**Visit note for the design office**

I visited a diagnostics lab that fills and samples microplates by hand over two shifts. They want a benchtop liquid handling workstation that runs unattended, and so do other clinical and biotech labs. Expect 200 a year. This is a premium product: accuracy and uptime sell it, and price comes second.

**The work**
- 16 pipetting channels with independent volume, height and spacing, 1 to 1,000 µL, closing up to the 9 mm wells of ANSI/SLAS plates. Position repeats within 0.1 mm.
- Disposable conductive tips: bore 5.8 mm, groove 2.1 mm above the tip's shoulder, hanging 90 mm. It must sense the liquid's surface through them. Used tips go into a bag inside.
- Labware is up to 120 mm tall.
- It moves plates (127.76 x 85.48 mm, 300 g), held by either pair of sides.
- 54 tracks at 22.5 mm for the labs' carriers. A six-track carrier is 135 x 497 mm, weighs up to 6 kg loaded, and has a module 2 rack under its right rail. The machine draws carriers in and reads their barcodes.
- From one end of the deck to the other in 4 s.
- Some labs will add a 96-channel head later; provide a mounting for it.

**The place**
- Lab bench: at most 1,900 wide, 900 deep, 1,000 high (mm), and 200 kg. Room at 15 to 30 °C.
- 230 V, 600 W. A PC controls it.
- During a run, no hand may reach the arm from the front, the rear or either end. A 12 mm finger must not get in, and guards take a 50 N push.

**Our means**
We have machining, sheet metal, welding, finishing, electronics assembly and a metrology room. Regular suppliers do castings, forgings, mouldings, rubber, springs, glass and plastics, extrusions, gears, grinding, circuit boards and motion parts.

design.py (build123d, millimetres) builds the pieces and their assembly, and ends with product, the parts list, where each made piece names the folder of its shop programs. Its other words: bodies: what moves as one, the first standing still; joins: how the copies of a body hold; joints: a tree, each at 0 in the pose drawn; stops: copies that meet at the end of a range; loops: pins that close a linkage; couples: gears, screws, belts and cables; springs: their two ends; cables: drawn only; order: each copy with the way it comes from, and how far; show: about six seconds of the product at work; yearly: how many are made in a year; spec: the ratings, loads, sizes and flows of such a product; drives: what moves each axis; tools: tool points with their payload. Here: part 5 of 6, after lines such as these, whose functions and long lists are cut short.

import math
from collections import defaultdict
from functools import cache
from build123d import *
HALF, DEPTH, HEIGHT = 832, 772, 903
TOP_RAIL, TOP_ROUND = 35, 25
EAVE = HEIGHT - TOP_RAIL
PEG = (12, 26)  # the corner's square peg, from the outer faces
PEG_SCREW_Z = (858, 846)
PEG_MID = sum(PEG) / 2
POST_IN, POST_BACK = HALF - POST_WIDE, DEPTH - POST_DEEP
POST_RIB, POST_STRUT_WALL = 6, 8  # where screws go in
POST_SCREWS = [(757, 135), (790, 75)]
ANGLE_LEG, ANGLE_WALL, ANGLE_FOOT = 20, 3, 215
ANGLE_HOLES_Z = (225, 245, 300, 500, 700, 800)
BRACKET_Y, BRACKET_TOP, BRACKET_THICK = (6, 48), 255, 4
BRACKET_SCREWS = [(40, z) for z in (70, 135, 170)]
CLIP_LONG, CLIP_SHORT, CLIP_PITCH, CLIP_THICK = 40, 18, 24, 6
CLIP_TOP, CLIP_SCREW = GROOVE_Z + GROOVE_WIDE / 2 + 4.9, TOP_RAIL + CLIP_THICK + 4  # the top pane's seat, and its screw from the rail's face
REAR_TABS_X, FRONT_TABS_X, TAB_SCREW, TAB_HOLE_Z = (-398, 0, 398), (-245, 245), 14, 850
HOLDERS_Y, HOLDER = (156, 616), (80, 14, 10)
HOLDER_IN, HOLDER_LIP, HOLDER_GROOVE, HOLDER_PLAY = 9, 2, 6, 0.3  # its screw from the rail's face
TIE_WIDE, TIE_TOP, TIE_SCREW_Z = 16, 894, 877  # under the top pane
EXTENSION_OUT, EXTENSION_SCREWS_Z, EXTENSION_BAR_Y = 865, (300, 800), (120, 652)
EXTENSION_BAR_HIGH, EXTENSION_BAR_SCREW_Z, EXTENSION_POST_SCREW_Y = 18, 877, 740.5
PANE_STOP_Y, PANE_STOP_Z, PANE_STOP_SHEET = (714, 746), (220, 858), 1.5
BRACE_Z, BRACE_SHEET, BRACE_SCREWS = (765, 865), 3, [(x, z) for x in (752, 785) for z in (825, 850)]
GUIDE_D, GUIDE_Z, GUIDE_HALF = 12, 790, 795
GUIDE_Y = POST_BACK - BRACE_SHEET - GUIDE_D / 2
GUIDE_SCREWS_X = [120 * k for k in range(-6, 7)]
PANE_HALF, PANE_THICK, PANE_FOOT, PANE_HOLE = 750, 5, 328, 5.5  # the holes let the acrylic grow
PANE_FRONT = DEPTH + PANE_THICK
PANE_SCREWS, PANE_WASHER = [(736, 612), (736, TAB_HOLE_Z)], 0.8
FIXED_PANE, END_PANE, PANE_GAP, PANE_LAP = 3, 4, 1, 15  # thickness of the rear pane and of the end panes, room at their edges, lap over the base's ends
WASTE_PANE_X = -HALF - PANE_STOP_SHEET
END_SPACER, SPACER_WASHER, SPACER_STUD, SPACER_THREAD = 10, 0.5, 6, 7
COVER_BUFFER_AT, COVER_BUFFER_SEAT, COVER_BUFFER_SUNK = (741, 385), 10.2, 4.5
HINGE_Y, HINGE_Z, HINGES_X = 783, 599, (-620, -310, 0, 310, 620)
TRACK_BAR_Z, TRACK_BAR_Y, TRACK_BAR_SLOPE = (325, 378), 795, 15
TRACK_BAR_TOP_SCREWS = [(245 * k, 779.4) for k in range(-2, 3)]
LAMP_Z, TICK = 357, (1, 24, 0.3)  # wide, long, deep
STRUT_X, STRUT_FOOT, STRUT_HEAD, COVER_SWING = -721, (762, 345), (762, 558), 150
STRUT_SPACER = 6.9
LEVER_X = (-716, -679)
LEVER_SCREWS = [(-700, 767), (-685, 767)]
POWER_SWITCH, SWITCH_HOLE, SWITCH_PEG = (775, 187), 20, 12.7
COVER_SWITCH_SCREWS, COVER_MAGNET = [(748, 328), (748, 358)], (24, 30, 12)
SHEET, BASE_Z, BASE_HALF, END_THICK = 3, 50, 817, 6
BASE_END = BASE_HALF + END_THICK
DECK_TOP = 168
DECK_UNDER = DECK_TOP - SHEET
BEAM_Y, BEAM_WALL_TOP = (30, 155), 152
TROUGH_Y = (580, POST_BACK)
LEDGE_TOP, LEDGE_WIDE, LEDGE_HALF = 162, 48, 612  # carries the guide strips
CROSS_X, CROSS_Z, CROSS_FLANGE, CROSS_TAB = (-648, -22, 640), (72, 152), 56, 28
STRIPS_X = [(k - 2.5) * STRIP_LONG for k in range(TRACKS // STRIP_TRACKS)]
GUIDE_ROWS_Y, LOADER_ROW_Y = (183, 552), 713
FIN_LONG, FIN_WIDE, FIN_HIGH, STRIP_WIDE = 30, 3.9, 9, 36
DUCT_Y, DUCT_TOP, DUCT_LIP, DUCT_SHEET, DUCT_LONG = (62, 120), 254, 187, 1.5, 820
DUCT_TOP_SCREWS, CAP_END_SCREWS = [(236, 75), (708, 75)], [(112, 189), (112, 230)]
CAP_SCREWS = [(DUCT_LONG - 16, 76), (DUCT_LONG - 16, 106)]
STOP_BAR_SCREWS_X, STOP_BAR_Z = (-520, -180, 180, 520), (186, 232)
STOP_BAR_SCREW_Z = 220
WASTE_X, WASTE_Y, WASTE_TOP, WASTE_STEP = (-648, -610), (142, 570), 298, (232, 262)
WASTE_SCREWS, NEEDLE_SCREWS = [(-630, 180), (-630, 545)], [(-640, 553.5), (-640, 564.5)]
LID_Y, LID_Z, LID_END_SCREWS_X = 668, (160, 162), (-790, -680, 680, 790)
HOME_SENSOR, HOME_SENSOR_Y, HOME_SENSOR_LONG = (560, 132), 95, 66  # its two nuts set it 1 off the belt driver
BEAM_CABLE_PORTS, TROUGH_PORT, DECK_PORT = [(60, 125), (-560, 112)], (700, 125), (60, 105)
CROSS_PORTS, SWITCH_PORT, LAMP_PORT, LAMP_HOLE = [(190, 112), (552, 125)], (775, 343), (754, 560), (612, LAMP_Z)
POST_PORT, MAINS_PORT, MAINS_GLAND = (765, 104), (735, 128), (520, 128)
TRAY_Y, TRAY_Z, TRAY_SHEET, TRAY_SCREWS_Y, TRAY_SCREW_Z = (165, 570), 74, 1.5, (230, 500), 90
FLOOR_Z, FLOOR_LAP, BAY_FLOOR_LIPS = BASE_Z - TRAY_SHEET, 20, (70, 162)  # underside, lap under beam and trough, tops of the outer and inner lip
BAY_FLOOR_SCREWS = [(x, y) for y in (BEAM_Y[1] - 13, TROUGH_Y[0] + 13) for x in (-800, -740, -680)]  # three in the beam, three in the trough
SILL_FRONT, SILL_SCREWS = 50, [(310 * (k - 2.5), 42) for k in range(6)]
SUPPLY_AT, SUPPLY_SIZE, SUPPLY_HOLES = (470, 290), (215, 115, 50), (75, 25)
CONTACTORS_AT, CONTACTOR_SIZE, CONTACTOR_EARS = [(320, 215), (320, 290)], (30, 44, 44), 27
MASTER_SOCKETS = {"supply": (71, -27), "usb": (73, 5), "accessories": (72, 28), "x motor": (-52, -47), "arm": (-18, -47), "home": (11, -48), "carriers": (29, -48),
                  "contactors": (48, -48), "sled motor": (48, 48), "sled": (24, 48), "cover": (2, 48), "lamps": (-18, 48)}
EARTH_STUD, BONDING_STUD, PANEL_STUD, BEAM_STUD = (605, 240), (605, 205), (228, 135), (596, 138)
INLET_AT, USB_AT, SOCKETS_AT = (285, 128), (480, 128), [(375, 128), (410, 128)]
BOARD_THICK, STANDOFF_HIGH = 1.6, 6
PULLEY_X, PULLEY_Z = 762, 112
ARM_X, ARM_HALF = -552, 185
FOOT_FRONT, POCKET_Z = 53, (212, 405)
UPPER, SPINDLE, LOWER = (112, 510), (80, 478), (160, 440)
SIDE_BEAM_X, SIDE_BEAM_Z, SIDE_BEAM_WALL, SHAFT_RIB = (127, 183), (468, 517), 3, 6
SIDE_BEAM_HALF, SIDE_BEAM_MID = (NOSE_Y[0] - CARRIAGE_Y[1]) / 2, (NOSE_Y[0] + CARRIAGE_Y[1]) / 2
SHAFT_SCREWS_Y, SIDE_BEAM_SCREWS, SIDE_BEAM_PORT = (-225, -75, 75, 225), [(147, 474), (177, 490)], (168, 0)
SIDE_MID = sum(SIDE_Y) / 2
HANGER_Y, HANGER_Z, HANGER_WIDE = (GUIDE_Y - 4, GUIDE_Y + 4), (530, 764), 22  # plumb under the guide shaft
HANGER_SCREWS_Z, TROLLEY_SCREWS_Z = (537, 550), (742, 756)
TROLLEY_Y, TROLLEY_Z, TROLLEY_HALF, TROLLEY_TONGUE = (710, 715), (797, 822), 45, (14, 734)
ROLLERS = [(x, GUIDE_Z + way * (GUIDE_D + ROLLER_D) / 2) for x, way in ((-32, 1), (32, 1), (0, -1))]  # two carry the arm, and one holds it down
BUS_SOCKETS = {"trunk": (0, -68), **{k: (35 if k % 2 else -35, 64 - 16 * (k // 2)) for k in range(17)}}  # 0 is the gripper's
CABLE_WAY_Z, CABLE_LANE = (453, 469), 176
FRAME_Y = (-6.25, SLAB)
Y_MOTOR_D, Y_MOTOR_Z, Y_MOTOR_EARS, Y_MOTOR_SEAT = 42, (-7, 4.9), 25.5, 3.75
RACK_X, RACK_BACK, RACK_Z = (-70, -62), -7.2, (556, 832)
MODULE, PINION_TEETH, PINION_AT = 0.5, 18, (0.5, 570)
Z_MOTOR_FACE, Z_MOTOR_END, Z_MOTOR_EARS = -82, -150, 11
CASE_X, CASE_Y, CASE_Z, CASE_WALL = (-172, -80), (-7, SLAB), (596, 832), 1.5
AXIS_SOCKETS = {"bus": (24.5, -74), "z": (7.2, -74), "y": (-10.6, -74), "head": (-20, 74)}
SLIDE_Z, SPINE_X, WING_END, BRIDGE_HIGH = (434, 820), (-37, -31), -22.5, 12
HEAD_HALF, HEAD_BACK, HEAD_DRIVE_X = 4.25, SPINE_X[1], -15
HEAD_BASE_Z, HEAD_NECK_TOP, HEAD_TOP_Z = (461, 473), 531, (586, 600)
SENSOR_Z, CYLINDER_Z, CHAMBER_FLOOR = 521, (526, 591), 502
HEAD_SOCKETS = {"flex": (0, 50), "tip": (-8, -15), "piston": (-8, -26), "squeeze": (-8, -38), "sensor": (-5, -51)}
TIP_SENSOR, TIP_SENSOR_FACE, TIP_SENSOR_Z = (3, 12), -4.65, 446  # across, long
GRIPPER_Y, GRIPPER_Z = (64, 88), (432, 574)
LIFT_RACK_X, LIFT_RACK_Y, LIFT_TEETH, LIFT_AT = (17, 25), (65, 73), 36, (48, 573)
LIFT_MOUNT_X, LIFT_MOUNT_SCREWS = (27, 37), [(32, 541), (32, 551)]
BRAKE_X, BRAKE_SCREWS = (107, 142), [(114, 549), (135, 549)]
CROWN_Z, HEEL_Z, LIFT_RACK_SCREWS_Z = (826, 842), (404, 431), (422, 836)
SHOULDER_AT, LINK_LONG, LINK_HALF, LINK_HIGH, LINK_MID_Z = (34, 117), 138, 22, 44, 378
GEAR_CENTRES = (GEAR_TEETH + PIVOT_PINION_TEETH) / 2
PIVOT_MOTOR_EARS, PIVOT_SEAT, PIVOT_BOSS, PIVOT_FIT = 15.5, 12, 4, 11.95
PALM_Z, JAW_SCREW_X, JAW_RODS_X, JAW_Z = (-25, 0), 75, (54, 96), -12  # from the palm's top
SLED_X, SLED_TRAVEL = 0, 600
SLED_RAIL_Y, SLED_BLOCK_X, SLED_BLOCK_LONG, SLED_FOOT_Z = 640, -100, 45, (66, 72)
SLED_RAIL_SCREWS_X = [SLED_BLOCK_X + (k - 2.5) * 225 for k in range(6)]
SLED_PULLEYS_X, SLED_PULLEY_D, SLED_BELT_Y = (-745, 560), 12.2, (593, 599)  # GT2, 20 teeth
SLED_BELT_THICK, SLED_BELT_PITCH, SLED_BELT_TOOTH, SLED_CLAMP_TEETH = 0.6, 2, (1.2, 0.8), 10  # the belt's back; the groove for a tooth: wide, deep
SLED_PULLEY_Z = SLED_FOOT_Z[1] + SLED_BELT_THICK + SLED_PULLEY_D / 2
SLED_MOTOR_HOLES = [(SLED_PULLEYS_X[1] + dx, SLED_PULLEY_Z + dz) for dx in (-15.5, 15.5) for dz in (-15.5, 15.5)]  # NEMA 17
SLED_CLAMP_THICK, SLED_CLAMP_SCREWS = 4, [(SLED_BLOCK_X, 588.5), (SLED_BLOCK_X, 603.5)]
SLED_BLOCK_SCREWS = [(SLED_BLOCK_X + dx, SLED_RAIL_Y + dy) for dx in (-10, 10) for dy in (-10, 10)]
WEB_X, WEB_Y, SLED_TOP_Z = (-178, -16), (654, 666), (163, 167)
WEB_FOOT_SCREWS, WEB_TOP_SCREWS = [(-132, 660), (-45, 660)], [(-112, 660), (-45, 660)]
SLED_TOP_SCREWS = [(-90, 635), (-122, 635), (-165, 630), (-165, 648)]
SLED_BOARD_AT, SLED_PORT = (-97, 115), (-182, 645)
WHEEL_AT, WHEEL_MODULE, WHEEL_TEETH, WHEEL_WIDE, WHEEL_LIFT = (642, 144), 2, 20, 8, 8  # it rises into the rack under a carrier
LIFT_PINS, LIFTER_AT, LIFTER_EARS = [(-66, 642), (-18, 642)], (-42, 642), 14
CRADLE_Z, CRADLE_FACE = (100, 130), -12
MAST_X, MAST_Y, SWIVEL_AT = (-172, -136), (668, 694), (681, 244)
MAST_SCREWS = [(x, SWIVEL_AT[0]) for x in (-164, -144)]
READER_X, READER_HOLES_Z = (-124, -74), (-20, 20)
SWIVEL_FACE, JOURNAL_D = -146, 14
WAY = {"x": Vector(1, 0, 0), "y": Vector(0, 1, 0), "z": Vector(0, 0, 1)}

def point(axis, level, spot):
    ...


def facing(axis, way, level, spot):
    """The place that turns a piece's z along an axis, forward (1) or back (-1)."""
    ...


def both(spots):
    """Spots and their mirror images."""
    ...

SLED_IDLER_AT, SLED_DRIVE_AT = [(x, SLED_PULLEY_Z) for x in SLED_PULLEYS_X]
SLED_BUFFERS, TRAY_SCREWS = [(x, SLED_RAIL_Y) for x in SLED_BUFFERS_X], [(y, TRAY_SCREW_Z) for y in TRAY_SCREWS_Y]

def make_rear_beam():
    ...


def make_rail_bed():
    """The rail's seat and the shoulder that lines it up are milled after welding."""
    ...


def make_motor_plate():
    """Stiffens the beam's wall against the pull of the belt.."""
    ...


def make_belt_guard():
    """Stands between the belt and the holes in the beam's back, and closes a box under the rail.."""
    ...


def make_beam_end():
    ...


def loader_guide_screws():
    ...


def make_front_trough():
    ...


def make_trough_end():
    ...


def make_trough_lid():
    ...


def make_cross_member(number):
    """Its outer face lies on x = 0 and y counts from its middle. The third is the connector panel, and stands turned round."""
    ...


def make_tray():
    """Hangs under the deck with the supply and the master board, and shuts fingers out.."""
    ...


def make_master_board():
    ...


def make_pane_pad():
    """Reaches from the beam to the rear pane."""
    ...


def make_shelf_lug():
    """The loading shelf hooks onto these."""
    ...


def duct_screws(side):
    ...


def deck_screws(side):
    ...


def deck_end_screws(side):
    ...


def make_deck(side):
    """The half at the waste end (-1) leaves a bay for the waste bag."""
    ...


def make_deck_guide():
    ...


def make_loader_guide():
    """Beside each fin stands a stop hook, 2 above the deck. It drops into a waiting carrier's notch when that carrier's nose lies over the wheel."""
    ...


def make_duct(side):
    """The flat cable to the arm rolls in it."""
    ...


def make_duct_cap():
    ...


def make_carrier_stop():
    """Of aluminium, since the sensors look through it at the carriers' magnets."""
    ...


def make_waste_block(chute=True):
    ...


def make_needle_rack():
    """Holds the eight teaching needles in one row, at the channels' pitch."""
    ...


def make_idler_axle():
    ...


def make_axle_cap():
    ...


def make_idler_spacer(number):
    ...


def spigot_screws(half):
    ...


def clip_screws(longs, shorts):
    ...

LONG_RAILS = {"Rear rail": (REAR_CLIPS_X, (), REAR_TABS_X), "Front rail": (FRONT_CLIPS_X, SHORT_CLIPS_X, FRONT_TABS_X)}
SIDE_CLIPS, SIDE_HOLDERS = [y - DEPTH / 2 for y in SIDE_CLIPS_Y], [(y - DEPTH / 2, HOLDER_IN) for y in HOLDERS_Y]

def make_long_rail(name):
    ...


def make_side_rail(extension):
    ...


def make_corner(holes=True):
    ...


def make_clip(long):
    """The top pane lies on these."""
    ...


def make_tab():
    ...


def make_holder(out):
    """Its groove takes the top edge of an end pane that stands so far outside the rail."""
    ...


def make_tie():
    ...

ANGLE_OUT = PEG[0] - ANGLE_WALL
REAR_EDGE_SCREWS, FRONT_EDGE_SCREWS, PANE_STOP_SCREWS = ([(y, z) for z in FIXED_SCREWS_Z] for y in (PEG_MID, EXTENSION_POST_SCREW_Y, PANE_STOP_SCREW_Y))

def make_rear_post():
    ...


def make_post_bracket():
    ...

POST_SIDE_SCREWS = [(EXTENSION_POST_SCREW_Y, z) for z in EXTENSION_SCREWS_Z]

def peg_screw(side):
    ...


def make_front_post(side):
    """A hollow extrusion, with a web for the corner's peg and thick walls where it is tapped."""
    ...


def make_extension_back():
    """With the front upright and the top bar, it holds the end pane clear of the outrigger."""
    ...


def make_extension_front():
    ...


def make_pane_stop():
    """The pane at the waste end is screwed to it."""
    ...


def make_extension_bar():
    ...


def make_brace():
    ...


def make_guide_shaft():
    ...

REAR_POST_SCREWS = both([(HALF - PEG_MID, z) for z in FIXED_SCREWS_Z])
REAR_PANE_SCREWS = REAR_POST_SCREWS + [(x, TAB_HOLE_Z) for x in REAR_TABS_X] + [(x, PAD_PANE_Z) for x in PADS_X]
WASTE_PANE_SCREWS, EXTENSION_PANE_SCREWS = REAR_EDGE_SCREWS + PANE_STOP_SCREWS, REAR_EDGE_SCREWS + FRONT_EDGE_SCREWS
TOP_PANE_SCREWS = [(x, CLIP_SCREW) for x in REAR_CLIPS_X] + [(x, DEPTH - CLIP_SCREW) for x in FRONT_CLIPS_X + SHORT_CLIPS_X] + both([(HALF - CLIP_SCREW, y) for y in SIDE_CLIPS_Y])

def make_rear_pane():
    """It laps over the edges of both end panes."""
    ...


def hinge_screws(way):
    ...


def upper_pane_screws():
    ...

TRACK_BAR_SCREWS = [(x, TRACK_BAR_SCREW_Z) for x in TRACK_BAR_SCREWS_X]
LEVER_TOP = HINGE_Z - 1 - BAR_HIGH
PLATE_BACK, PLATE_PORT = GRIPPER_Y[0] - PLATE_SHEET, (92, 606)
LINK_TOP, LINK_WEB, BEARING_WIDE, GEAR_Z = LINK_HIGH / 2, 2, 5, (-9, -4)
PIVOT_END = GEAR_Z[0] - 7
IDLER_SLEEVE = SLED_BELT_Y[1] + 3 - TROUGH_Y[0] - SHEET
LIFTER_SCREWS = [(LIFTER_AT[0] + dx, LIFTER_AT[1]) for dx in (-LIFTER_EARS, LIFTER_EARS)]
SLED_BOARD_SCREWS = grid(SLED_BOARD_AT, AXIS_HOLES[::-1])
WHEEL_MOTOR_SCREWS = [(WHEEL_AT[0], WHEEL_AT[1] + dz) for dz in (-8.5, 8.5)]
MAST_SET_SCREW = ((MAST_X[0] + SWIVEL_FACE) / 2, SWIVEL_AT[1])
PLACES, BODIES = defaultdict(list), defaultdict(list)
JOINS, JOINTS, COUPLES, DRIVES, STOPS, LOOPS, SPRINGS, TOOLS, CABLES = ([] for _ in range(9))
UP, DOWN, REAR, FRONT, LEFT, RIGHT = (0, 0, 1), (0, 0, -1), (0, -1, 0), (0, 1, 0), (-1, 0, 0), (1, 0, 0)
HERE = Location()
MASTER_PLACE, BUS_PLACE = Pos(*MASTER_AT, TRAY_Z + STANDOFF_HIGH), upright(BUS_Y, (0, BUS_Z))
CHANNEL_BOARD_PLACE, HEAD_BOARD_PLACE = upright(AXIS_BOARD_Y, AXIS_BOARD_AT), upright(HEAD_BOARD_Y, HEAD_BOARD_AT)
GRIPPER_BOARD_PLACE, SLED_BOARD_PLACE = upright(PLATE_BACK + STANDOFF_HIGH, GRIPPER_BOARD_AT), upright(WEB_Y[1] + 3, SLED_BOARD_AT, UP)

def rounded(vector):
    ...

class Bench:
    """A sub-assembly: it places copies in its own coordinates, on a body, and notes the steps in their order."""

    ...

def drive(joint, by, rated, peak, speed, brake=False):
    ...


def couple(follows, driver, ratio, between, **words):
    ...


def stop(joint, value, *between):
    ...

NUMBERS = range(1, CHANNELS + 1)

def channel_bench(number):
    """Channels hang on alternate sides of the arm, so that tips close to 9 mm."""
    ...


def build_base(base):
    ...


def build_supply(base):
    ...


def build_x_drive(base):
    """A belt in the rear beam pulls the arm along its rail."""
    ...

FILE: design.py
def build_loader(base):
    """The sled, with the wheel that draws carriers in and the barcode reader. It loads from the waste end on, so that its mast trails past tracks that are already drawn in."""
    floor, wall = BASE_Z + SHEET, TROUGH_Y[0] + SHEET
    idler_at, drive_at = SLED_IDLER_AT, SLED_DRIVE_AT
    base.joint("sled", "slide", "frame", (SLED_X + SLED_BLOCK_X, SLED_RAIL_Y, SLED_FOOT_Z[0]), RIGHT, (-SLED_TRAVEL - SLED_X, SLED_TRAVEL - SLED_X))
    turn = base.joint("sled pulley", "hinge", "frame", point("y", SLED_BELT_Y[0], drive_at), FRONT)
    idle = base.joint("sled idler", "hinge", "frame", point("y", SLED_BELT_Y[0], idler_at), FRONT)
    _, block = base.unit(("Sled rail", Pos(0, SLED_RAIL_Y, floor)), ("Sled block", Pos(SLED_X + SLED_BLOCK_X, SLED_RAIL_Y, floor), "sled"), travel=140)
    base.screws("Cap screw M3x8", "z", 1, floor + 3.5, [(x, SLED_RAIL_Y) for x in SLED_RAIL_SCREWS_X])
    for side, rubber in zip((-1, 1), base.put("Buffer", *[Pos(*s, floor) for s in SLED_BUFFERS], travel=140)):
        stop("sled", side * SLED_TRAVEL - SLED_X, block, rubber)
    geared = base.aside("sled drive")
    place = facing("y", 1, TROUGH_Y[0], drive_at)
    motor = geared.unit(("Sled motor", place), ("Sled motor shaft", place, turn))
    pulley = geared.put("Sled pulley", facing("y", 1, SLED_BELT_Y[0], drive_at), body=turn, way=FRONT, travel=20, join=(motor[1], "glue"))
    base.mount(geared, path=[(0, -25, 0), (0, 0, -70)])
    base.screws("Button screw M3x6", "y", 1, wall, SLED_MOTOR_HOLES)
    _, idler = base.unit(("Sled idler sleeve", facing("y", 1, wall, idler_at)), ("Sled idler", facing("y", 1, SLED_BELT_Y[0], idler_at), idle), path=[(0, 5, 0), (0, 0, 120)])
    base.screws("Cap screw M5x25", "y", 1, wall + IDLER_SLEEVE, [idler_at])
    belt = base.put("Sled belt", Pos(SLED_PULLEYS_X[0], SLED_BELT_Y[0], SLED_PULLEY_Z), in_place="threaded")

    sled = Bench("sled", Pos(SLED_X, 0, 0), "sled")
    lift = sled.joint("wheel lift", "slide", "sled", (*LIFTER_AT, CRADLE_Z[0]), UP, (-1, WHEEL_LIFT))
    feed = sled.joint("wheel", "hinge", lift, point("x", 0, WHEEL_AT), RIGHT)
    swivel = sled.joint("reader", "hinge", "sled", point("x", READER_X[0], SWIVEL_AT), RIGHT, (0, 90))
    foot = sled.put("Sled foot")
    sled.put("Lift pin", *[Pos(*s, SLED_FOOT_Z[0]) for s in LIFT_PINS], travel=20, join=(foot, "press"))
    place = Pos(*LIFTER_AT, SLED_FOOT_Z[1])
    lifter = sled.unit(("Lifter", place), ("Lifter rod", place, lift), travel=70)
    sled.screws("Button screw M3x8", "z", 1, SLED_FOOT_Z[1] + 2, LIFTER_SCREWS)
    rocker = sled.aside("cradle", body=lift)
    cradle = rocker.put("Cradle")
    place = facing("x", 1, CRADLE_FACE, WHEEL_AT)
    feeder = rocker.unit(("Wheel motor", place), ("Wheel motor shaft", place, feed), way=LEFT, travel=90)
    rocker.screws("Cap screw M2x8", "x", 1, CRADLE_FACE + 4, WHEEL_MOTOR_SCREWS)
    rocker.put("Wheel", facing("x", 1, 0, WHEEL_AT), body=feed, way=RIGHT, travel=20, join=(feeder[1], "glue"))
    sled.mount(rocker, travel=40)
    sled.put("Sled web", travel=110)
    sled.screws("Sunk screw M4x14", "z", -1, SLED_FOOT_Z[0], WEB_FOOT_SCREWS)
    sled.put("Board spacer", *[facing("y", 1, WEB_Y[1], s) for s in SLED_BOARD_SCREWS], way=FRONT, travel=15)
    sled.put("Axis board", SLED_BOARD_PLACE, way=FRONT, travel=15)
    sled.screws("Button screw M3x12", "y", 1, WEB_Y[1] + 3 + BOARD_THICK, SLED_BOARD_SCREWS)
    base.mount(sled, path=[(0, 17, 0), (0, 0, 140)])
    sled.steps = base.steps
    sled.screws("Sunk screw M3x10", "z", 1, SLED_FOOT_Z[1], SLED_BLOCK_SCREWS)
    clamp = sled.put("Sled clamp", Pos(0, 0, SLED_FOOT_Z[1]), path=[(0, 0, 1.5), (0, 17, 0), (0, 0, 120)])
    sled.screws("Button screw M3x10", "z", 1, SLED_FOOT_Z[1] + SLED_CLAMP_THICK, SLED_CLAMP_SCREWS)
    base.put("Trough lid", travel=30)
    base.screws("Button screw M3x6", "z", 1, LID_Z[1], [(x, LOADER_ROW_Y) for x in LID_END_SCREWS_X])
    base.put("Loader guide", *[Pos(x, LOADER_ROW_Y, LID_Z[1]) for x in STRIPS_X], travel=30)
    base.screws("Button screw M3x8", "z", 1, LID_Z[1] + SHEET, loader_guide_screws())

    top = sled.aside("top")
    plate = top.put("Sled top")
    top.grommet(plate, "z", 1, SLED_TOP_Z[1], SLED_PORT, "Small cable bush")
    top.screws("Button screw M3x5", "z", 1, SLED_TOP_Z[1], SLED_TOP_SCREWS)  # the cable clips under them are not drawn
    mast = top.put("Mast", travel=20)
    top.put("Journal bush", facing("x", 1, SWIVEL_FACE, SWIVEL_AT), way=RIGHT, travel=20, join=(mast, "press"))
    top.screws("Sunk screw M4x12", "z", -1, SLED_TOP_Z[0], MAST_SCREWS)
    place = facing("x", 1, SWIVEL_FACE, SWIVEL_AT)
    turner = top.unit(("Swivel motor", place), ("Swivel motor shaft", place, swivel), way=LEFT, travel=60)
    top.screws("Set screw M4x5", "y", 1, SWIVEL_AT[0] + 13, [MAST_SET_SCREW])
    eye = top.aside("reader", Pos(READER_X[0], *SWIVEL_AT), swivel)
    eye.put("Reader holder", join=(turner[1], "glue"))
    eye.put("Reader", way=RIGHT, travel=20)
    eye.screws("Cap screw M3x10", "x", -1, -6.5, [(0, z) for z in READER_HOLES_Z])
    top.mount(eye, way=RIGHT, travel=30)
    base.mount(top, travel=40)
    sled.screws("Sunk screw M4x12", "z", 1, SLED_TOP_Z[1], WEB_TOP_SCREWS)
    drive("sled", motor, 45, 60, 300)
    drive(lift, lifter, 30, 45, 20)
    drive(feed, feeder, 0.7, 1, 180)  # 35 N at the pitch circle
    drive(swivel, turner, 0.1, 0.15, 90)
    stop(lift, -1, cradle, lifter[0])
    stop(lift, WHEEL_LIFT, feeder[0], plate)
    couple(turn, "sled", -360 / (20 * SLED_BELT_PITCH), (pulley, clamp), belt=belt)
    COUPLES.append({"follows": idle, "drive": turn, "between": [idler, pulley], "belt": belt})


def build_deck(base):
    for side, name in ((-1, "Waste deck"), (1, "Deck")):
        half = base.aside(name.lower())
        half.put(name)
        if side < 0:
            half.put("Waste block", travel=20)
            half.screws("Button screw M5x12", "z", -1, DECK_UNDER, WASTE_SCREWS)
            half.put("Needle rack", travel=20)
            half.screws("Cap screw M4x16", "z", 1, WASTE_TOP + 7.5, NEEDLE_SCREWS)
        base.put("Deck guide", *[Pos(x, y, LEDGE_TOP) for x in STRIPS_X if x * side > 0 for y in GUIDE_ROWS_Y], travel=40)
        base.mount(half, path=[(0, 0, FIN_HIGH + 0.5), (side * 900, 0, 0)])
        base.screws("Sunk screw M4x8", "z", 1, DECK_TOP, deck_screws(side))
        base.screws("Button screw M3x8", "z", 1, DECK_TOP, deck_end_screws(side))
    base.grommet("Deck-1", "z", 1, DECK_TOP, DECK_PORT)
    for side, name in ((-1, "Waste duct"), (1, "Duct")):
        half = base.aside(name.lower())
        duct = half.put(name)
        half.clinch(duct, 3, "z", -1, DUCT_TOP - DUCT_SHEET, [(side * x, y) for x, y in CAP_SCREWS + DUCT_TOP_SCREWS])
        half.screws("Button screw M3x5", "z", 1, DUCT_TOP, [(side * x, y) for x, y in DUCT_TOP_SCREWS])  # the flat cable's clamps under them are not drawn
        half.clinch(duct, 3, "y", -1, DUCT_Y[1] - DUCT_SHEET, [(x, STOP_BAR_SCREW_Z) for x in STOP_BAR_SCREWS_X if x * side > 0])
        half.put("Carrier sensors", facing("y", -1, DUCT_Y[1] - DUCT_SHEET, (side * 305, 197)), path=[(0, -10, 0), (0, 0, -60)], join=(duct, "glue"))
        base.mount(half, path=[(0, 0, 3), (side * 900, 0, 0)])
        base.screws("Button screw M3x5", "z", 1, DECK_TOP + DUCT_SHEET, duct_screws(side))
        end = base.aside(f"cap {side}", Pos(0, sum(DUCT_Y) * (side < 0), 0) * Rot(0, 0, 180 * (side < 0)))
        end.clinch(end.put("Duct cap"), 3, "x", -1, BASE_END - DUCT_SHEET, CAP_END_SCREWS)
        end.screws("Button screw M3x5", "x", 1, BASE_END, CAP_END_SCREWS)
        base.mount(end, way=(side, 0, 0), travel=50)
        base.screws("Button screw M3x5", "z", 1, DUCT_TOP + DUCT_SHEET, [(side * x, y) for x, y in CAP_SCREWS])
    base.put("Carrier stop", way=FRONT, travel=60)
    base.screws("Button screw M3x5", "y", 1, DUCT_Y[1] + DUCT_SHEET, [(x, STOP_BAR_SCREW_Z) for x in STOP_BAR_SCREWS_X])


CORNERS = [Pos(x, y, 0) * Rot(0, 0, 90 * k) for k, (x, y) in enumerate(((-HALF, 0), (HALF, 0), (HALF, DEPTH), (-HALF, DEPTH)))]


def fit_rail(top, piece, place, longs, shorts):
    """A top rail with its clips, built aside."""
    rail = top.aside(piece.lower(), place)
    rail.put(piece)
    for clip, spots in (("Pane clip", longs), ("Short clip", shorts)):
        if spots:
            rail.put(clip, *[Pos(x, 0, 0) for x in spots], way=FRONT, travel=20)
    rail.screws("Button screw M4x16", "y", 1, TOP_RAIL + CLIP_THICK, clip_screws(longs, shorts))
    return rail


def build_top_frame(base):
    top, ends = base.aside("top frame"), []
    for k, (piece, (longs, shorts, tabs)) in enumerate(LONG_RAILS.items()):
        rail = fit_rail(top, piece, Pos(0, k * DEPTH, 0) * Rot(0, 0, 180 * k), longs, shorts)
        rail.put("Pane tab", *[Pos(x, 0, 0) for x in tabs], way=DOWN, travel=20)
        rail.screws("Button screw M4x10", "z", -1, EAVE - 4, [(x, TAB_SCREW) for x in tabs])
        for corner, way in zip(CORNERS, (LEFT, RIGHT)):
            rail.put("Corner", corner, way=way, travel=40)
        rail.screws("Sunk screw M4x14", "z", -1, EAVE, spigot_screws(HALF - TOP_RAIL))
        ends.append(rail)
    top.mount(ends[0])
    sides = []
    for side, piece, holder in ((-1, "Side rail", "Pane holder"), (1, "Extension side rail", "Extension holder")):
        rail = fit_rail(top, piece, Pos(side * HALF, DEPTH / 2, 0) * Rot(0, 0, 90 * side), (), SIDE_CLIPS)
        rail.put(holder, *[Pos(*s, EAVE) for s in SIDE_HOLDERS], way=DOWN, travel=20)
        rail.screws("Sunk screw M4x16", "z", -1, EAVE - HOLDER[2], SIDE_HOLDERS)
        top.mount(rail, way=FRONT, travel=40)
        sides.append(rail)
    top.mount(ends[1], way=FRONT, travel=40)
    for rail in sides:
        rail.steps = top.steps
        rail.screws("Sunk screw M4x14", "z", -1, EAVE, spigot_screws(DEPTH / 2 - TOP_RAIL))
    top.put("Tie", travel=50)
    for way, y in ((1, TOP_RAIL + 2), (-1, DEPTH - TOP_RAIL - 2)):
        top.screws("Button screw M4x8", "y", way, y, [(0, TIE_SCREW_Z)])
    return top


def fit_strip(base, piece, side, level, spots):
    """An upright at one end, with the nuts for a pane's screws behind it."""
    strip = base.aside(piece.lower())
    strip.clinch(strip.put(piece), 4, "x", -side, level, spots)
    base.mount(strip, way=(side, 0, 0), travel=30)


def build_housing(base):
    for side, corner in zip((-1, 1), CORNERS):
        base.put("Post bracket", Pos(side * (BASE_END + BRACKET_THICK / 2) - BRACKET_THICK / 2, 0, 0), way=(side, 0, 0), travel=30)
        base.screws("Button screw M5x10", "x", side, side * (BASE_END + BRACKET_THICK), BRACKET_SCREWS)
        base.put("Rear post", corner, way=REAR, travel=50)
        spots = [(PEG_MID, z) for z in ANGLE_HOLES_Z[:2]]
        base.screws("Button screw M4x12", "x", side, side * (BASE_END + BRACKET_THICK), spots)
        base.put("Nut M4", *[facing("x", -side, side * (BASE_END - ANGLE_WALL), s) for s in spots], way=(-side, 0, 0), travel=20)
        base.put("Switch post" if side > 0 else "Strut post", way=FRONT, travel=40)
    base.put("Cap screw M5x12", *[facing("y", 1, POST_BACK + POST_RIB, s) for s in both(POST_SCREWS)], way=FRONT, travel=60)
    base.put("Power switch", facing("y", 1, DEPTH, POWER_SWITCH), way=FRONT, travel=30, join=("Switch post-1", "snap"))
    base.grommet("Switch post-1", "y", -1, TROUGH_Y[1] - SHEET, POST_PORT, "Deep cable bush")
    base.grommet("Switch post-1", "x", -1, POST_IN, LAMP_PORT, "Small deep cable bush")
    base.put("Cover switch", way=REAR, travel=40)
    base.screws("Button screw M4x14", "y", -1, POST_BACK - 8, COVER_SWITCH_SCREWS)
    brace = base.aside("brace")
    brace.put("Brace")
    brace.put("Guide shaft", Pos(0, GUIDE_Y, GUIDE_Z), way=REAR, travel=20)
    brace.screws("Button screw M4x10", "y", 1, POST_BACK, [(x, GUIDE_Z) for x in GUIDE_SCREWS_X])
    trolley = Bench("trolley", Pos(ARM_X + UPPER[0], 0, 0), "arm")
    trolley.put("Trolley")
    for number, spot in enumerate(ROLLERS, 1):
        place, rolls = facing("y", 1, HANGER_Y[0], spot), trolley.joint(f"roller {number}", "hinge", "arm", point("y", GUIDE_Y, spot), FRONT)
        outer, _ = trolley.unit(("Roller outer ring", place, rolls), ("Roller inner ring", place), way=FRONT, travel=20)
        COUPLES.append({"follows": rolls, "drive": "arm", "between": [outer, "Guide shaft-1"], "friction": True})
    brace.mount(trolley, way=LEFT, travel=GUIDE_HALF + ARM_X + UPPER[0] + 60)
    base.mount(brace, travel=150)
    base.screws("Button screw M4x10", "y", -1, POST_BACK - BRACE_SHEET, both(BRACE_SCREWS))
    trolley.steps = base.steps
    trolley.screws("Cap screw M5x12", "y", -1, TROLLEY_Y[1], [(0, z) for z in TROLLEY_SCREWS_Z])

    base.mount(build_top_frame(base), travel=60)
    for corner in CORNERS[:2]:
        for axis, z in zip("xy", PEG_SCREW_Z):
            base.within(corner).screws("Button screw M4x12", axis, -1, ANGLE_OUT, [(PEG_MID, z)])
    base.put("Button screw M4x12", *[facing("y", -1, DEPTH - PEG[1] - 3, peg_screw(side)) for side in (-1, 1)], way=REAR, travel=40)
    fit_strip(base, "Extension back", 1, EXTENSION_OUT - ANGLE_WALL, REAR_EDGE_SCREWS)
    spots = [(PEG_MID, z) for z in EXTENSION_SCREWS_Z]
    base.put("Button screw M4x10", *[facing("x", 1, BASE_END + ANGLE_WALL, s) for s in spots], way=RIGHT, travel=60)
    base.put("Nut M4", *[facing("x", -1, BASE_END - ANGLE_WALL, s) for s in spots], way=LEFT, travel=20)
    fit_strip(base, "Extension front", 1, EXTENSION_OUT - ANGLE_WALL, FRONT_EDGE_SCREWS)
    base.put("Button screw M4x8", *[facing("x", 1, HALF + ANGLE_WALL, s) for s in POST_SIDE_SCREWS], way=RIGHT, travel=60)
    fit_strip(base, "Pane stop", -1, -HALF, PANE_STOP_SCREWS)
    base.screws("Button screw M4x8", "x", -1, WASTE_PANE_X, POST_SIDE_SCREWS)
    base.put("Extension bar", travel=50)
    base.put("Button screw M4x6", *[facing("x", 1, HALF + 2, (y, EXTENSION_BAR_SCREW_Z)) for y in EXTENSION_BAR_Y], way=RIGHT, travel=50)


def build_cover(base):
    """The upper pane is fixed; the lower swings out and up. A damped gas strut nearly balances it, and holds it open or shut."""
    glazing = base.aside("glazing")
    cover = glazing.joint("cover", "hinge", "frame", (0, HINGE_Y, HINGE_Z), RIGHT, (0, COVER_SWING), holds_by=["Strut tube-1", "Strut rod-1"])  # it pushes the cover to either end, and holds it nowhere between
    glazing.put("Upper pane")
    glazing.put("Upper hinge bar", way=REAR, travel=20)
    for x in HINGES_X:
        place = Pos(x, HINGE_Y, HINGE_Z)
        glazing.unit(("Fixed leaf", place), ("Moving leaf", place, cover), way=FRONT, travel=20)
    glazing.screws("Sunk screw M4x20", "y", 1, HINGE_Y, hinge_screws(1))
    flap = glazing.aside("flap", body=cover)
    pane = flap.put("Cover pane")
    lamps = flap.aside("track bar")
    bar = lamps.put("Track bar")
    lamps.screws("Cap screw M2x5", "z", 1, TRACK_BAR_Z[1], TRACK_BAR_TOP_SCREWS)
    lamps.put("Track lamps", facing("y", -1, PANE_FRONT + 4, (0, LAMP_Z)), way=REAR, travel=20, join=(bar, "glue"))
    flap.mount(lamps, way=FRONT, travel=20)
    flap.screws("Button screw M4x12", "y", -1, DEPTH, TRACK_BAR_SCREWS)
    flap.put("Cover magnet", facing("y", -1, DEPTH, (716, 350)), way=REAR, travel=20, join=(pane, "glue"))
    glazing.mount(flap, way=REAR, travel=60)
    lever = glazing.aside("lever", body=cover)
    lever.put("Lower hinge bar")
    lever.put("Strut lever", way=DOWN, travel=20)
    lever.screws("Cap screw M4x30", "z", -1, LEVER_TOP - 21, LEVER_SCREWS)
    glazing.mount(lever, way=REAR, travel=30)
    glazing.screws("Sunk screw M4x20", "y", 1, HINGE_Y, hinge_screws(-1), cover)
    foot = point("x", STRUT_X, STRUT_FOOT)
    piston = glazing.joint("strut", "hinge", "frame", foot, RIGHT, (-20, 1))
    tube = glazing.joint("strut tube", "slide", piston, foot, UP, (-6, 74))
    glazing.unit(("Strut tube", Pos(foot), tube), ("Strut rod", Pos(foot), piston), way=LEFT, travel=50)
    glazing.put("Strut screw", facing("x", -1, LEVER_X[0], STRUT_HEAD), body=cover, way=LEFT, travel=40)
    LOOPS.append({"between": [tube, cover], "at": rounded(point("x", STRUT_X, STRUT_HEAD)), "axis": list(RIGHT)})
    base.put("Strut spacer", facing("x", 1, -POST_IN, STRUT_FOOT), way=RIGHT, travel=20)
    for spot, post in zip(both([COVER_BUFFER_AT]), ("Strut post-1", "Switch post-1")):
        base.put("Cover buffer", facing("y", -1, DEPTH - COVER_BUFFER_SUNK, spot), way=FRONT, travel=15, join=(post, "glue"))
    base.mount(glazing, way=FRONT, travel=50)
    base.put("Pane washer", *[facing("y", 1, PANE_FRONT, s) for s in upper_pane_screws()], way=FRONT, travel=10)
    base.screws("Button screw M4x12", "y", 1, PANE_FRONT + PANE_WASHER, upper_pane_screws())
    base.put("Strut screw", facing("x", 1, STRUT_SPACER - POST_IN, STRUT_FOOT), way=RIGHT, travel=40)
    stop(cover, 0, pane, "Cover buffer-1")


def screw_pane(base, axis, way, face, spots):
    """Washers and screws on the outer face of a fixed pane."""
    base.put("Pane washer", *[facing(axis, way, face, s) for s in spots], way=tuple(WAY[axis] * way), travel=10)
    base.screws("Button screw M4x10", axis, way, face + way * PANE_WASHER, spots)


def build_guards(base):
    """Fixed panes keep hands from the arm at the ends, the rear and the top, and a floor and a sill do so from below. They come off only with a key, and so need no switch."""
    for piece, spots, travel in (("Bay floor", BAY_FLOOR_SCREWS, 130), ("Rear sill", SILL_SCREWS, 30)):
        base.put(piece, way=DOWN, travel=travel)
        base.screws("Button screw M3x5", "z", -1, FLOOR_Z, spots)
    base.put("Spacer washer", *[facing("x", -1, -BASE_END, s) for s in REAR_EDGE_SCREWS], way=LEFT, travel=20)
    base.put("End spacer", *[facing("x", -1, -BASE_END - SPACER_WASHER, s) for s in REAR_EDGE_SCREWS], way=LEFT, travel=20)
    base.put("Rear spacer", *[facing("y", -1, ANGLE_OUT, s) for s in REAR_POST_SCREWS], way=REAR, travel=20)
    for side, piece, level, spots in ((-1, "Waste pane", WASTE_PANE_X, WASTE_PANE_SCREWS), (1, "Extension pane", EXTENSION_OUT, EXTENSION_PANE_SCREWS)):
        base.put(piece, path=[(0, 0, -HOLDER_GROOVE), (side * 60, 0, 0)])
        screw_pane(base, "x", side, level + side * END_PANE, spots)
    base.put("Rear pane", way=REAR, travel=30)
    screw_pane(base, "y", -1, -FIXED_PANE, REAR_PANE_SCREWS)
    base.put("Top pane", travel=30)
    screw_pane(base, "z", 1, CLIP_TOP + PANE_THICK, TOP_PANE_SCREWS)


# ---------------------------------------------------------------- Wiring
BLACK, RED, GREY, AMBER, EARTH = "black rubber", "#b02020 plastic", "grey plastic", "#c98a1b plastic", "#8fb31d plastic"
FLAT, LEAD = 0.6, 1  # thickness of the flat cables and of the motors' ribbon leads


def cable(d, finish, route):
    """A cable along corners (body, spot), each rounded to three diameters and a little more."""
    spots = [Vector(spot) for _, spot in route]
    runs = [b - a for a, b in zip(spots, spots[1:])]
    through = [(route[0][0], spots[0], runs[0])]
    for (body, _), corner, before, after in zip(route[1:], spots[1:], runs, runs[1:]):
        lead = min((3 * d + 2) * math.tan(math.radians(before.get_angle(after)) / 2), before.length / 2, after.length / 2)
        for spot, way in ((corner - before.normalized() * lead, before), (corner + after.normalized() * lead, after)):
            if (spot - through[-1][1]).length > 0.2:
                through.append((body, spot, way))
    through.append((route[-1][0], spots[-1], runs[-1]))
    CABLES.append({"d": d, "finish": finish, "through": [[body, rounded(spot), rounded(way.normalized())] for body, spot, way in through]})


def pair(finish, route):
    """The two halves of a ribbon lead, side by side."""
    for shift in (-LEAD / 2, LEAD / 2):
        cable(LEAD, finish, [(body, Vector(spot) + Vector(shift, 0, shift)) for body, spot in route])


def socket(board, sockets, name, rise=0):
    """A spot on a board's socket, or so far in front of it."""
    return (board * Pos(*sockets[name], BOARD_THICK + 1.5 + rise)).position


def from_master(name, high):
    foot = socket(MASTER_PLACE, MASTER_SOCKETS, name, 3)
    return [foot, (foot.X, foot.Y, high)]


def to_trough(across, up):
    """Through the connector panel, and round into the trough beyond the sled's travel."""
    (y, z), (x, _) = CROSS_PORTS[1], TROUGH_PORT
    return [(CROSS_X[2] - 50, y + across, z + up), (x - across, y + across, z + up), (x - across, SLED_RAIL_Y, z + up)]

def to_post(across, up, top):
    """On through the trough, and up inside the front post."""
    x, z, y = POST_PORT[0] - across, POST_PORT[1] + up, DEPTH - 22 - up
    return [*to_trough(across, up), (x, LID_Y + 20, z), (x, y, z), (x, y, top)]


def to_duct(across, up):
    """Into the rear beam, and up through the deck."""
    (x, z), y = BEAM_CABLE_PORTS[0], DECK_PORT[1] + up
    return [(x + across, BEAM_Y[1] + 50, z + up), (x + across, y, z + up)]


def wire_base():
    run, floor, terminals = BASE.run, TRAY_Z + TRAY_SHEET, SUPPLY_AT[0] + SUPPLY_SIZE[0] / 2 - 8
    inlet, screw_z, high = CROSS_X[2] - 32, floor + 18, 146
    switch = (POWER_SWITCH[0], DEPTH - 18, POWER_SWITCH[1] - 6)
    mouth, post = (CROSS_X[2] - 8, *MAINS_GLAND), (POST_PORT[0], DEPTH - 20, POST_PORT[1] + 4)
    cable(7.5, BLACK, run(mouth, (MAINS_PORT[0], *MAINS_GLAND), (MAINS_PORT[0], SLED_RAIL_Y - 10, MAINS_PORT[1]), (post[0], LID_Y + 20, post[2]), post, (*post[:2], 150), switch))  # four cores, to the switch and back
    cable(4, BLACK, run((inlet, INLET_AT[0] + 14, 135), (inlet - 20, INLET_AT[0] + 14, 135), (inlet - 20, 380, high), (inlet - 20, *MAINS_GLAND), mouth))
    cable(4, BLACK, run((terminals, INLET_AT[0] - 10, screw_z), (terminals, INLET_AT[0] - 10, high), (terminals + 8, 380, high), (terminals + 8, *MAINS_GLAND), mouth))
    cable(2.5, EARTH, run((inlet, INLET_AT[0] - 16, 124), (inlet - 15, INLET_AT[0] - 16, 124), (inlet - 15, EARTH_STUD[1], 112), (*EARTH_STUD, 100), (*EARTH_STUD, TRAY_Z + 12)))
    bond, (x, z), inside = [(*BONDING_STUD, 104), (*BONDING_STUD, TRAY_Z + 12)], BEAM_STUD, CROSS_X[2] - 12
    for lead in ([(terminals, 250, screw_z), (terminals, 250, 120)], [(inside, *PANEL_STUD), (inside - 20, *PANEL_STUD)], [(x, BEAM_Y[1] + 9, z), (x, BEAM_Y[1] + 30, z)],
                 [(x, TROUGH_Y[0] - 9, z), (x, TROUGH_Y[0] - 30, z + 12), (x, 240, z + 12)]):
        cable(2.5, EARTH, run(*lead, *bond))
    cable(5, BLACK, run((terminals, 325, screw_z), (terminals, 325, 134), (350, 325, 134), *from_master("supply", 134)[::-1]))  # return, and the rail that stays on
    first, second = ([(x, y + way * 12, floor + CONTACTOR_SIZE[2]) for way in (-1, 1)] for x, y in CONTACTORS_AT)
    over = lambda spot: (*tuple(spot)[:2], high - 5)
    for start, end in (((terminals, 310, screw_z), first[0]), (first[1], second[0]), (second[1], from_master("supply", 0)[0])):
        cable(3.5, RED, run(start, over(start), over(end), end))  # 2.5 mm2
    for x, y in CONTACTORS_AT:
        cable(3, GREY, run(*from_master("contactors", 110), (x - 45, y, 110), (x - CONTACTOR_SIZE[0] / 2, y, 110)))  # coil and mirror contact
    for name, spots in (("usb", [USB_AT]), ("accessories", SOCKETS_AT)):
        for y, z in spots:
            cable(4, GREY, run(*from_master(name, z), (340, y, z), (CROSS_X[2] - 20, y, z)))
    (y, z), (x, low) = CROSS_PORTS[0], BEAM_CABLE_PORTS[1]
    cable(6, BLACK, run(*from_master("x motor", 135), (130, 260, 135), (90, y, z), (x, y, z), (x, BEAM_Y[1] - 29, low), (157 - PULLEY_X, BEAM_Y[1] - 29, low)))
    cable(3, BLACK, run(*from_master("home", 140), (230, 190, 140), (HOME_SENSOR[0], 190, HOME_SENSOR[1]), (HOME_SENSOR[0], HOME_SENSOR_Y + HOME_SENSOR_LONG, HOME_SENSOR[1])))
    for side in (-1, 1):
        end, wall = side * 40 + DECK_PORT[0] * (side > 0), DUCT_Y[1] - DUCT_SHEET - 3.1
        cable(3, GREY, run(*from_master("carriers", 129), *to_duct(side * 4, 4), (DECK_PORT[0] + side * 4, DECK_PORT[1] + 4, 197), (end, wall, 197)))
    cable(3, BLACK, run(*from_master("sled motor", 110), (SLED_PULLEYS_X[1], 500, 110), (SLED_PULLEYS_X[1], 500, 88), (SLED_PULLEYS_X[1], TROUGH_Y[0] - 40, 88)))
    cable(3, BLACK, run(*from_master("cover", 122), (250, CROSS_PORTS[1][0] - 4, 122), *to_post(-4, -3, 300), (SWITCH_PORT[0], DEPTH - 19, SWITCH_PORT[1]), (SWITCH_PORT[0], POST_BACK, SWITCH_PORT[1])))
    inside = DEPTH - 12
    cable(3, BLACK, run(*from_master("lamps", 121), (230, CROSS_PORTS[1][0] + 4, 121), *to_post(4, -4, 500), (POST_PORT[0] - 4, *LAMP_PORT), (POST_IN - 30, *LAMP_PORT))
          + run((LAMP_HOLE[0], inside, LAMP_PORT[1] - 60), (LAMP_HOLE[0], inside, LAMP_HOLE[1]), (LAMP_HOLE[0], PANE_FRONT + 2, LAMP_HOLE[1]), body="cover"))

    lane, ceiling, shelf, apex = DECK_PORT[1] - 20, DUCT_TOP - 6, 183, ARM_X - 98
    bus = socket(Pos(ARM_X, 0, 0) * BUS_PLACE, BUS_SOCKETS, "trunk")
    cable(1.5, GREY, run(*from_master("arm", 121), *to_duct(0, -4), (DECK_PORT[0], DECK_PORT[1] - 4, 200), (DECK_PORT[0], lane, ceiling), (DECK_PORT[0] - 40, lane, ceiling))
          + run((apex, lane, ceiling), (apex, lane, shelf), (ARM_X, lane, shelf), (ARM_X, FOOT_FRONT + 6.5, shelf), (ARM_X, FOOT_FRONT + 6.5, 225), (ARM_X, bus.Y + 2, 250), bus + Vector(0, 2, 0), body="arm"))
    lane, low, apex = LID_Y + 22, BASE_Z + SHEET + 3, SLED_X - 420
    plug = socket(SLED_BOARD_PLACE, AXIS_SOCKETS, "bus") + Vector(SLED_X, 0, 0)
    pair(GREY, run(*from_master("sled", 118), (270, CROSS_PORTS[1][0], 118), *to_trough(0, -7), (TROUGH_PORT[0], lane, low), (SLED_BOARD_AT[0], lane, low))
          + run((apex, lane, low), (apex, lane, plug.Z), (plug.X - 25, lane, plug.Z), (plug.X - 15, plug.Y, plug.Z), plug, body="sled"))


def wire_sled():
    run, (y, z) = Bench("sled", Pos(SLED_X, 0, 0), "sled").run, SWIVEL_AT
    for name, body, end in (("y", "wheel lift", (CRADLE_FACE - 56, *WHEEL_AT)), ("z", "sled", (LIFTER_AT[0] - 10, LIFTER_AT[1] - 3, 90))):
        plug = socket(SLED_BOARD_PLACE, AXIS_SOCKETS, name)
        side, lane = WEB_X[0] - 8, end[1] - 8 * (name == "z")
        pair(GREY, run(plug, (side, plug.Y, plug.Z), (side, lane, plug.Z), (-130, lane, end[2])) + run((end[0] - 8, lane, end[2]), end, body=body))
    plug, x = socket(SLED_BOARD_PLACE, AXIS_SOCKETS, "head"), SLED_PORT[0]
    up = [plug, (WEB_X[1] + 6, plug.Y, plug.Z), (WEB_X[1] + 6, plug.Y + 10, SLED_TOP_Z[0] - 12), (x - 14, plug.Y + 10, SLED_TOP_Z[0] - 12), (x - 14, SLED_PORT[1], SLED_TOP_Z[0] - 12)]
    pair(BLACK, run(*up, (x - 2, SLED_PORT[1], SLED_TOP_Z[0] - 12), (x - 2, SLED_PORT[1], z), (x - 2, y, z), (MAST_X[0], y, z)))
    cable(3, BLACK, run(*up, (x + 1, SLED_PORT[1], SLED_TOP_Z[0] - 12), (x + 1, SLED_PORT[1], z + 30), (MAST_X[0] + 8, y - 18, z + 62), (MAST_X[1], y - 8, z + 66))
          + run((READER_X[0] + 20, y, z + 52), (READER_X[0] + 20, y, z + 34), body="reader"))


def on_beam(number):
    return SIDE_BEAM_Z[1] + 4 + number * 0.7


def along_arm(number, side):
    """From the bus board through the carriage's cable way and along inside a side beam, to come out on top of it halfway."""
    plug, x, layer, y = socket(BUS_PLACE, BUS_SOCKETS, number), side * SIDE_BEAM_PORT[0], 2 + number * 0.7, FOOT_FRONT + 3
    z, inside, out = CABLE_WAY_Z[0] + layer, SIDE_BEAM_Z[0] + SIDE_BEAM_WALL + layer, SIDE_BEAM_MID + 7 - layer
    route = [plug, (plug.X + side * 9, plug.Y, plug.Z), (plug.X + side * 9, y, z), (x, y, z), (x, y, inside), (x, out, inside), (x, out, on_beam(number)), (side * CABLE_LANE, out + 25, on_beam(number))]
    return Bench("arm", Pos(ARM_X, 0, 0), "arm").run(*route)


def wire_channel(number):
    channel, head = channel_bench(number), f"head {number}"
    run, forward = channel.run, channel.way(FRONT)[1]
    bus, y_plug, z_plug, flex = (socket(CHANNEL_BOARD_PLACE, AXIS_SOCKETS, name) for name in ("bus", "y", "z", "head"))
    apex = (SIDE_MID + 340 - channel.origin.position.Y) / 2 * forward
    outside, under, low = -CABLE_LANE, CASE_Z[0] + 8, on_beam(number)
    cable(FLAT, AMBER, along_arm(number, -forward) + run((outside, apex, low), (outside, apex, low + 30), (outside, 0, low + 30), (outside, 0, under - 22), (CASE_X[0] + 6, 0, under - 12), (CASE_X[0] + 6, 0, under + 12), (bus.X, bus.Y, under + 12), bus))
    pair(GREY, run(z_plug, (z_plug.X, z_plug.Y, under + 4), (Z_MOTOR_END - 6, 0, under + 4), (Z_MOTOR_END - 6, 0, PINION_AT[1] + 21)))
    behind, x = FRAME_Y[0] - 1.2, -SPINDLE[0] - 12
    pair(GREY, run(y_plug, (y_plug.X, -3, under - 4), (Z_MOTOR_END - 17, -3, under - 4), (Z_MOTOR_END - 17, -3, 540), (x, behind, 540), (x, behind, SPINDLE[1] + 18), (x, Y_MOTOR_SEAT + Y_MOTOR_Z[0], SPINDLE[1] + 12)))
    top, gap, spine = CASE_Z[1] + 6, CASE_X[1] + 1.5, SPINE_X[1] + 4
    plug = socket(HEAD_BOARD_PLACE, HEAD_SOCKETS, "flex")
    cable(FLAT, AMBER, run(flex, (flex.X, 0, top), (gap, 0, top), (gap, 0, top - 20))
          + run((gap, 0, top - 135), (RACK_X[0] - 1, 0, top - 135), (RACK_X[0] - 1, 0, top), (spine, 0, top), (spine, plug.Y, plug.Z + 30), (plug.X, plug.Y, plug.Z + 18), plug, body=head))
    tail = TIP_SENSOR_FACE - TIP_SENSOR[1]
    plug = socket(HEAD_BOARD_PLACE, HEAD_SOCKETS, "tip")
    pair(BLACK, run(plug, (-6, plug.Y + 3.5, plug.Z - 6), (-6, plug.Y + 3.5, HEAD_BASE_Z[0] - 2), body=head) + run((tail - 6, 6, TIP_SENSOR_Z), (tail - 6, 0, TIP_SENSOR_Z), (tail, 0, TIP_SENSOR_Z), body=f"squeeze {number}"))
    for name, lane, end in (("piston", -6.5, (HEAD_DRIVE_X, 6.5, HEAD_TOP_Z[0] - 45)), ("squeeze", -9, (HEAD_DRIVE_X, 6.5, HEAD_BASE_Z[1] + 34)), ("sensor", -12.5, (HEAD_DRIVE_X, 4, SENSOR_Z))):
        plug = socket(HEAD_BOARD_PLACE, HEAD_SOCKETS, name)
        pair(GREY, run(plug, (lane, plug.Y + 1.5, plug.Z - 6), (lane, plug.Y + 1.5, end[2] + 12), end, body=head))  # clear of the next channel's cylinder
    neck = HEAD_BASE_Z[0] - 2
    cable(FLAT, BLACK, run(plug, (HEAD_DRIVE_X - 4, plug.Y, plug.Z - 12), (HEAD_DRIVE_X - 4, plug.Y, neck), (-8, plug.Y - 3, neck), (-2, 0, neck), body=head))  # shielded, to the pipette tube


def wire_gripper():
    gripper = Bench("gripper", Pos(ARM_X, 0, 0), "gripper")
    run, lift, front = gripper.run, "gripper lift", GRIPPER_Y[1] - 2
    bus, y_plug, z_plug, flex = (socket(GRIPPER_BOARD_PLACE, AXIS_SOCKETS, name) for name in ("bus", "y", "z", "head"))
    outside, low, apex = CABLE_LANE, on_beam(0), SIDE_BEAM_MID + 45
    cable(FLAT, AMBER, along_arm(0, 1) + run((outside, apex, low), (outside, apex, low + 30), (outside, bus.Y, low + 30), (outside, bus.Y, 575), (bus.X, bus.Y, 575), bus))
    pair(GREY, run(y_plug, (y_plug.X, front, 580), (SPINDLE[0] + 14, front + 4, 562), (SPINDLE[0] + 14, front + 4, SPINDLE[1] + 16), (SPINDLE[0] + 14, front + 1.9, SPINDLE[1] + 10)))
    for end in ((LIFT_MOUNT_X[1] + 36, LIFT_AT[0], LIFT_AT[1] + 13.8), (BRAKE_X[0] + 8, LIFT_AT[0], LIFT_AT[1] + 12)):
        port = (PLATE_PORT[0] + math.copysign(2, end[0] - PLATE_PORT[0]), PLATE_PORT[1])
        pair("#5b3fa8 plastic", run(z_plug, (z_plug.X, z_plug.Y + 6, port[1] + 14), (port[0], z_plug.Y + 6, port[1]), (port[0], LIFT_AT[0], port[1]), (end[0], LIFT_AT[0], port[1]), end))
    top, gap, (x, y) = CROWN_Z[1] + 6, 72, SHOULDER_AT
    web, low = LINK_MID_Z + PIVOT_END - 3.5, LINK_MID_Z - LINK_TOP - PIVOT_BOSS + PALM_Z[0] + 3
    down = run(flex, (flex.X, flex.Y, top - 12), (gap, flex.Y, top - 12), (gap, flex.Y, top - 40)) + run(
        (gap, flex.Y, top - 150), (gap - 12, flex.Y, top - 150), (gap - 12, flex.Y, top), (x - 8, front - 8, top), (x - 8, front + 3, top), (x - 8, front + 3, HEEL_Z[1] - 4), (x, y, HEEL_Z[1] - 6), (x, y, web), body=lift)
    middle, wrist = x - LINK_LONG / 2, x - LINK_LONG
    through = run((x - 20, y + 6, web), (middle, y + 4, web), (middle, y + 4, 2 * LINK_MID_Z - web), body="shoulder")
    pair(AMBER, down + through + run((x - GEAR_CENTRES - 12.5, y, 2 * LINK_MID_Z - web), body="shoulder"))
    pair(AMBER, down + run((x - 20, y - 6, web), (wrist + GEAR_CENTRES + 12.5, y, web), body="shoulder"))
    pair(AMBER, down + through + run((wrist + 20, y + 6, 2 * LINK_MID_Z - web), body="shoulder")
          + run((wrist, y, 2 * LINK_MID_Z - web), (wrist, y, low), (wrist + JAW_SCREW_X - 8, y, low), body="wrist"))


BASE = Bench("base", HERE, "frame")
for stage in (build_base, build_loader, build_supply, build_x_drive, build_deck, build_housing, build_cover, build_guards):
    stage(BASE)
wire_base()
wire_sled()
wire_gripper()
for channel_number in NUMBERS:
    wire_channel(channel_number)


if __name__ == "__main__":
    assembly = Compound(children=[
        *[place * make_rear_beam() for place in PLACES["Rear beam"]],  # Rear beam
        *[place * make_rail_bed() for place in PLACES["Rail bed"]],  # Rail bed
        *[place * make_beam_end() for place in PLACES["Beam end"]],  # Beam end
        *[place * make_motor_plate() for place in PLACES["Motor plate"]],  # Motor plate
        *[place * make_belt_guard() for place in PLACES["Belt guard"]],  # Belt guard
        *[place * make_front_trough() for place in PLACES["Front trough"]],  # Front trough
        *[place * make_trough_end() for place in PLACES["Trough end"]],  # Trough end
        *[place * make_trough_lid() for place in PLACES["Trough lid"]],  # Trough lid
        *[place * make_cross_member(0) for place in PLACES["Waste cross member"]],  # Waste cross member
        *[place * make_cross_member(1) for place in PLACES["Cross member"]],  # Cross member
        *[place * make_cross_member(2) for place in PLACES["Connector panel"]],  # Connector panel
        *[place * make_tray() for place in PLACES["Tray"]],  # Tray
        *[place * make_master_board() for place in PLACES["Master board"]],  # Master board
        *[place * make_pane_pad() for place in PLACES["Pane pad"]],  # Pane pad
        *[place * make_shelf_lug() for place in PLACES["Shelf lug"]],  # Shelf lug
        *[place * make_deck(-1) for place in PLACES["Waste deck"]],  # Waste deck
        *[place * make_deck(1) for place in PLACES["Deck"]],  # Deck
        *[place * make_deck_guide() for place in PLACES["Deck guide"]],  # Deck guide
        *[place * make_loader_guide() for place in PLACES["Loader guide"]],  # Loader guide
        *[place * make_duct(-1) for place in PLACES["Waste duct"]],  # Waste duct
        *[place * make_duct(1) for place in PLACES["Duct"]],  # Duct
        *[place * make_duct_cap() for place in PLACES["Duct cap"]],  # Duct cap
        *[place * make_carrier_stop() for place in PLACES["Carrier stop"]],  # Carrier stop
        *[place * make_waste_block() for place in PLACES["Waste block"]],  # Waste block
        *[place * make_needle_rack() for place in PLACES["Needle rack"]],  # Needle rack
        *[place * make_idler_axle() for place in PLACES["Idler axle"]],  # Idler axle
        *[place * make_axle_cap() for place in PLACES["Axle cap"]],  # Axle cap
        *[place * make_idler_spacer(0) for place in PLACES["Short spacer"]],  # Short spacer
        *[place * make_idler_spacer(1) for place in PLACES["Long spacer"]],  # Long spacer
        *[place * make_long_rail("Rear rail") for place in PLACES["Rear rail"]],  # Rear rail
        *[place * make_long_rail("Front rail") for place in PLACES["Front rail"]],  # Front rail
        *[place * make_side_rail(False) for place in PLACES["Side rail"]],  # Side rail
        *[place * make_side_rail(True) for place in PLACES["Extension side rail"]],  # Extension side rail
        *[place * make_corner() for place in PLACES["Corner"]],  # Corner
        *[place * make_clip(CLIP_LONG) for place in PLACES["Pane clip"]],  # Pane clip
        *[place * make_clip(CLIP_SHORT) for place in PLACES["Short clip"]],  # Short clip
        *[place * make_tab() for place in PLACES["Pane tab"]],  # Pane tab
        *[place * make_holder(PANE_STOP_SHEET) for place in PLACES["Pane holder"]],  # Pane holder
        *[place * make_holder(EXTENSION_OUT - HALF) for place in PLACES["Extension holder"]],  # Extension holder
        *[place * make_tie() for place in PLACES["Tie"]],  # Tie
        *[place * make_rear_post() for place in PLACES["Rear post"]],  # Rear post
        *[place * make_post_bracket() for place in PLACES["Post bracket"]],  # Post bracket
        *[place * make_front_post(-1) for place in PLACES["Strut post"]],  # Strut post
        *[place * make_front_post(1) for place in PLACES["Switch post"]],  # Switch post
        *[place * make_extension_back() for place in PLACES["Extension back"]],  # Extension back
        *[place * make_extension_front() for place in PLACES["Extension front"]],  # Extension front
        *[place * make_extension_bar() for place in PLACES["Extension bar"]],  # Extension bar
        *[place * make_pane_stop() for place in PLACES["Pane stop"]],  # Pane stop
        *[place * make_brace() for place in PLACES["Brace"]],  # Brace
        *[place * make_guide_shaft() for place in PLACES["Guide shaft"]],  # Guide shaft
        *[place * make_rear_pane() for place in PLACES["Rear pane"]],  # Rear pane
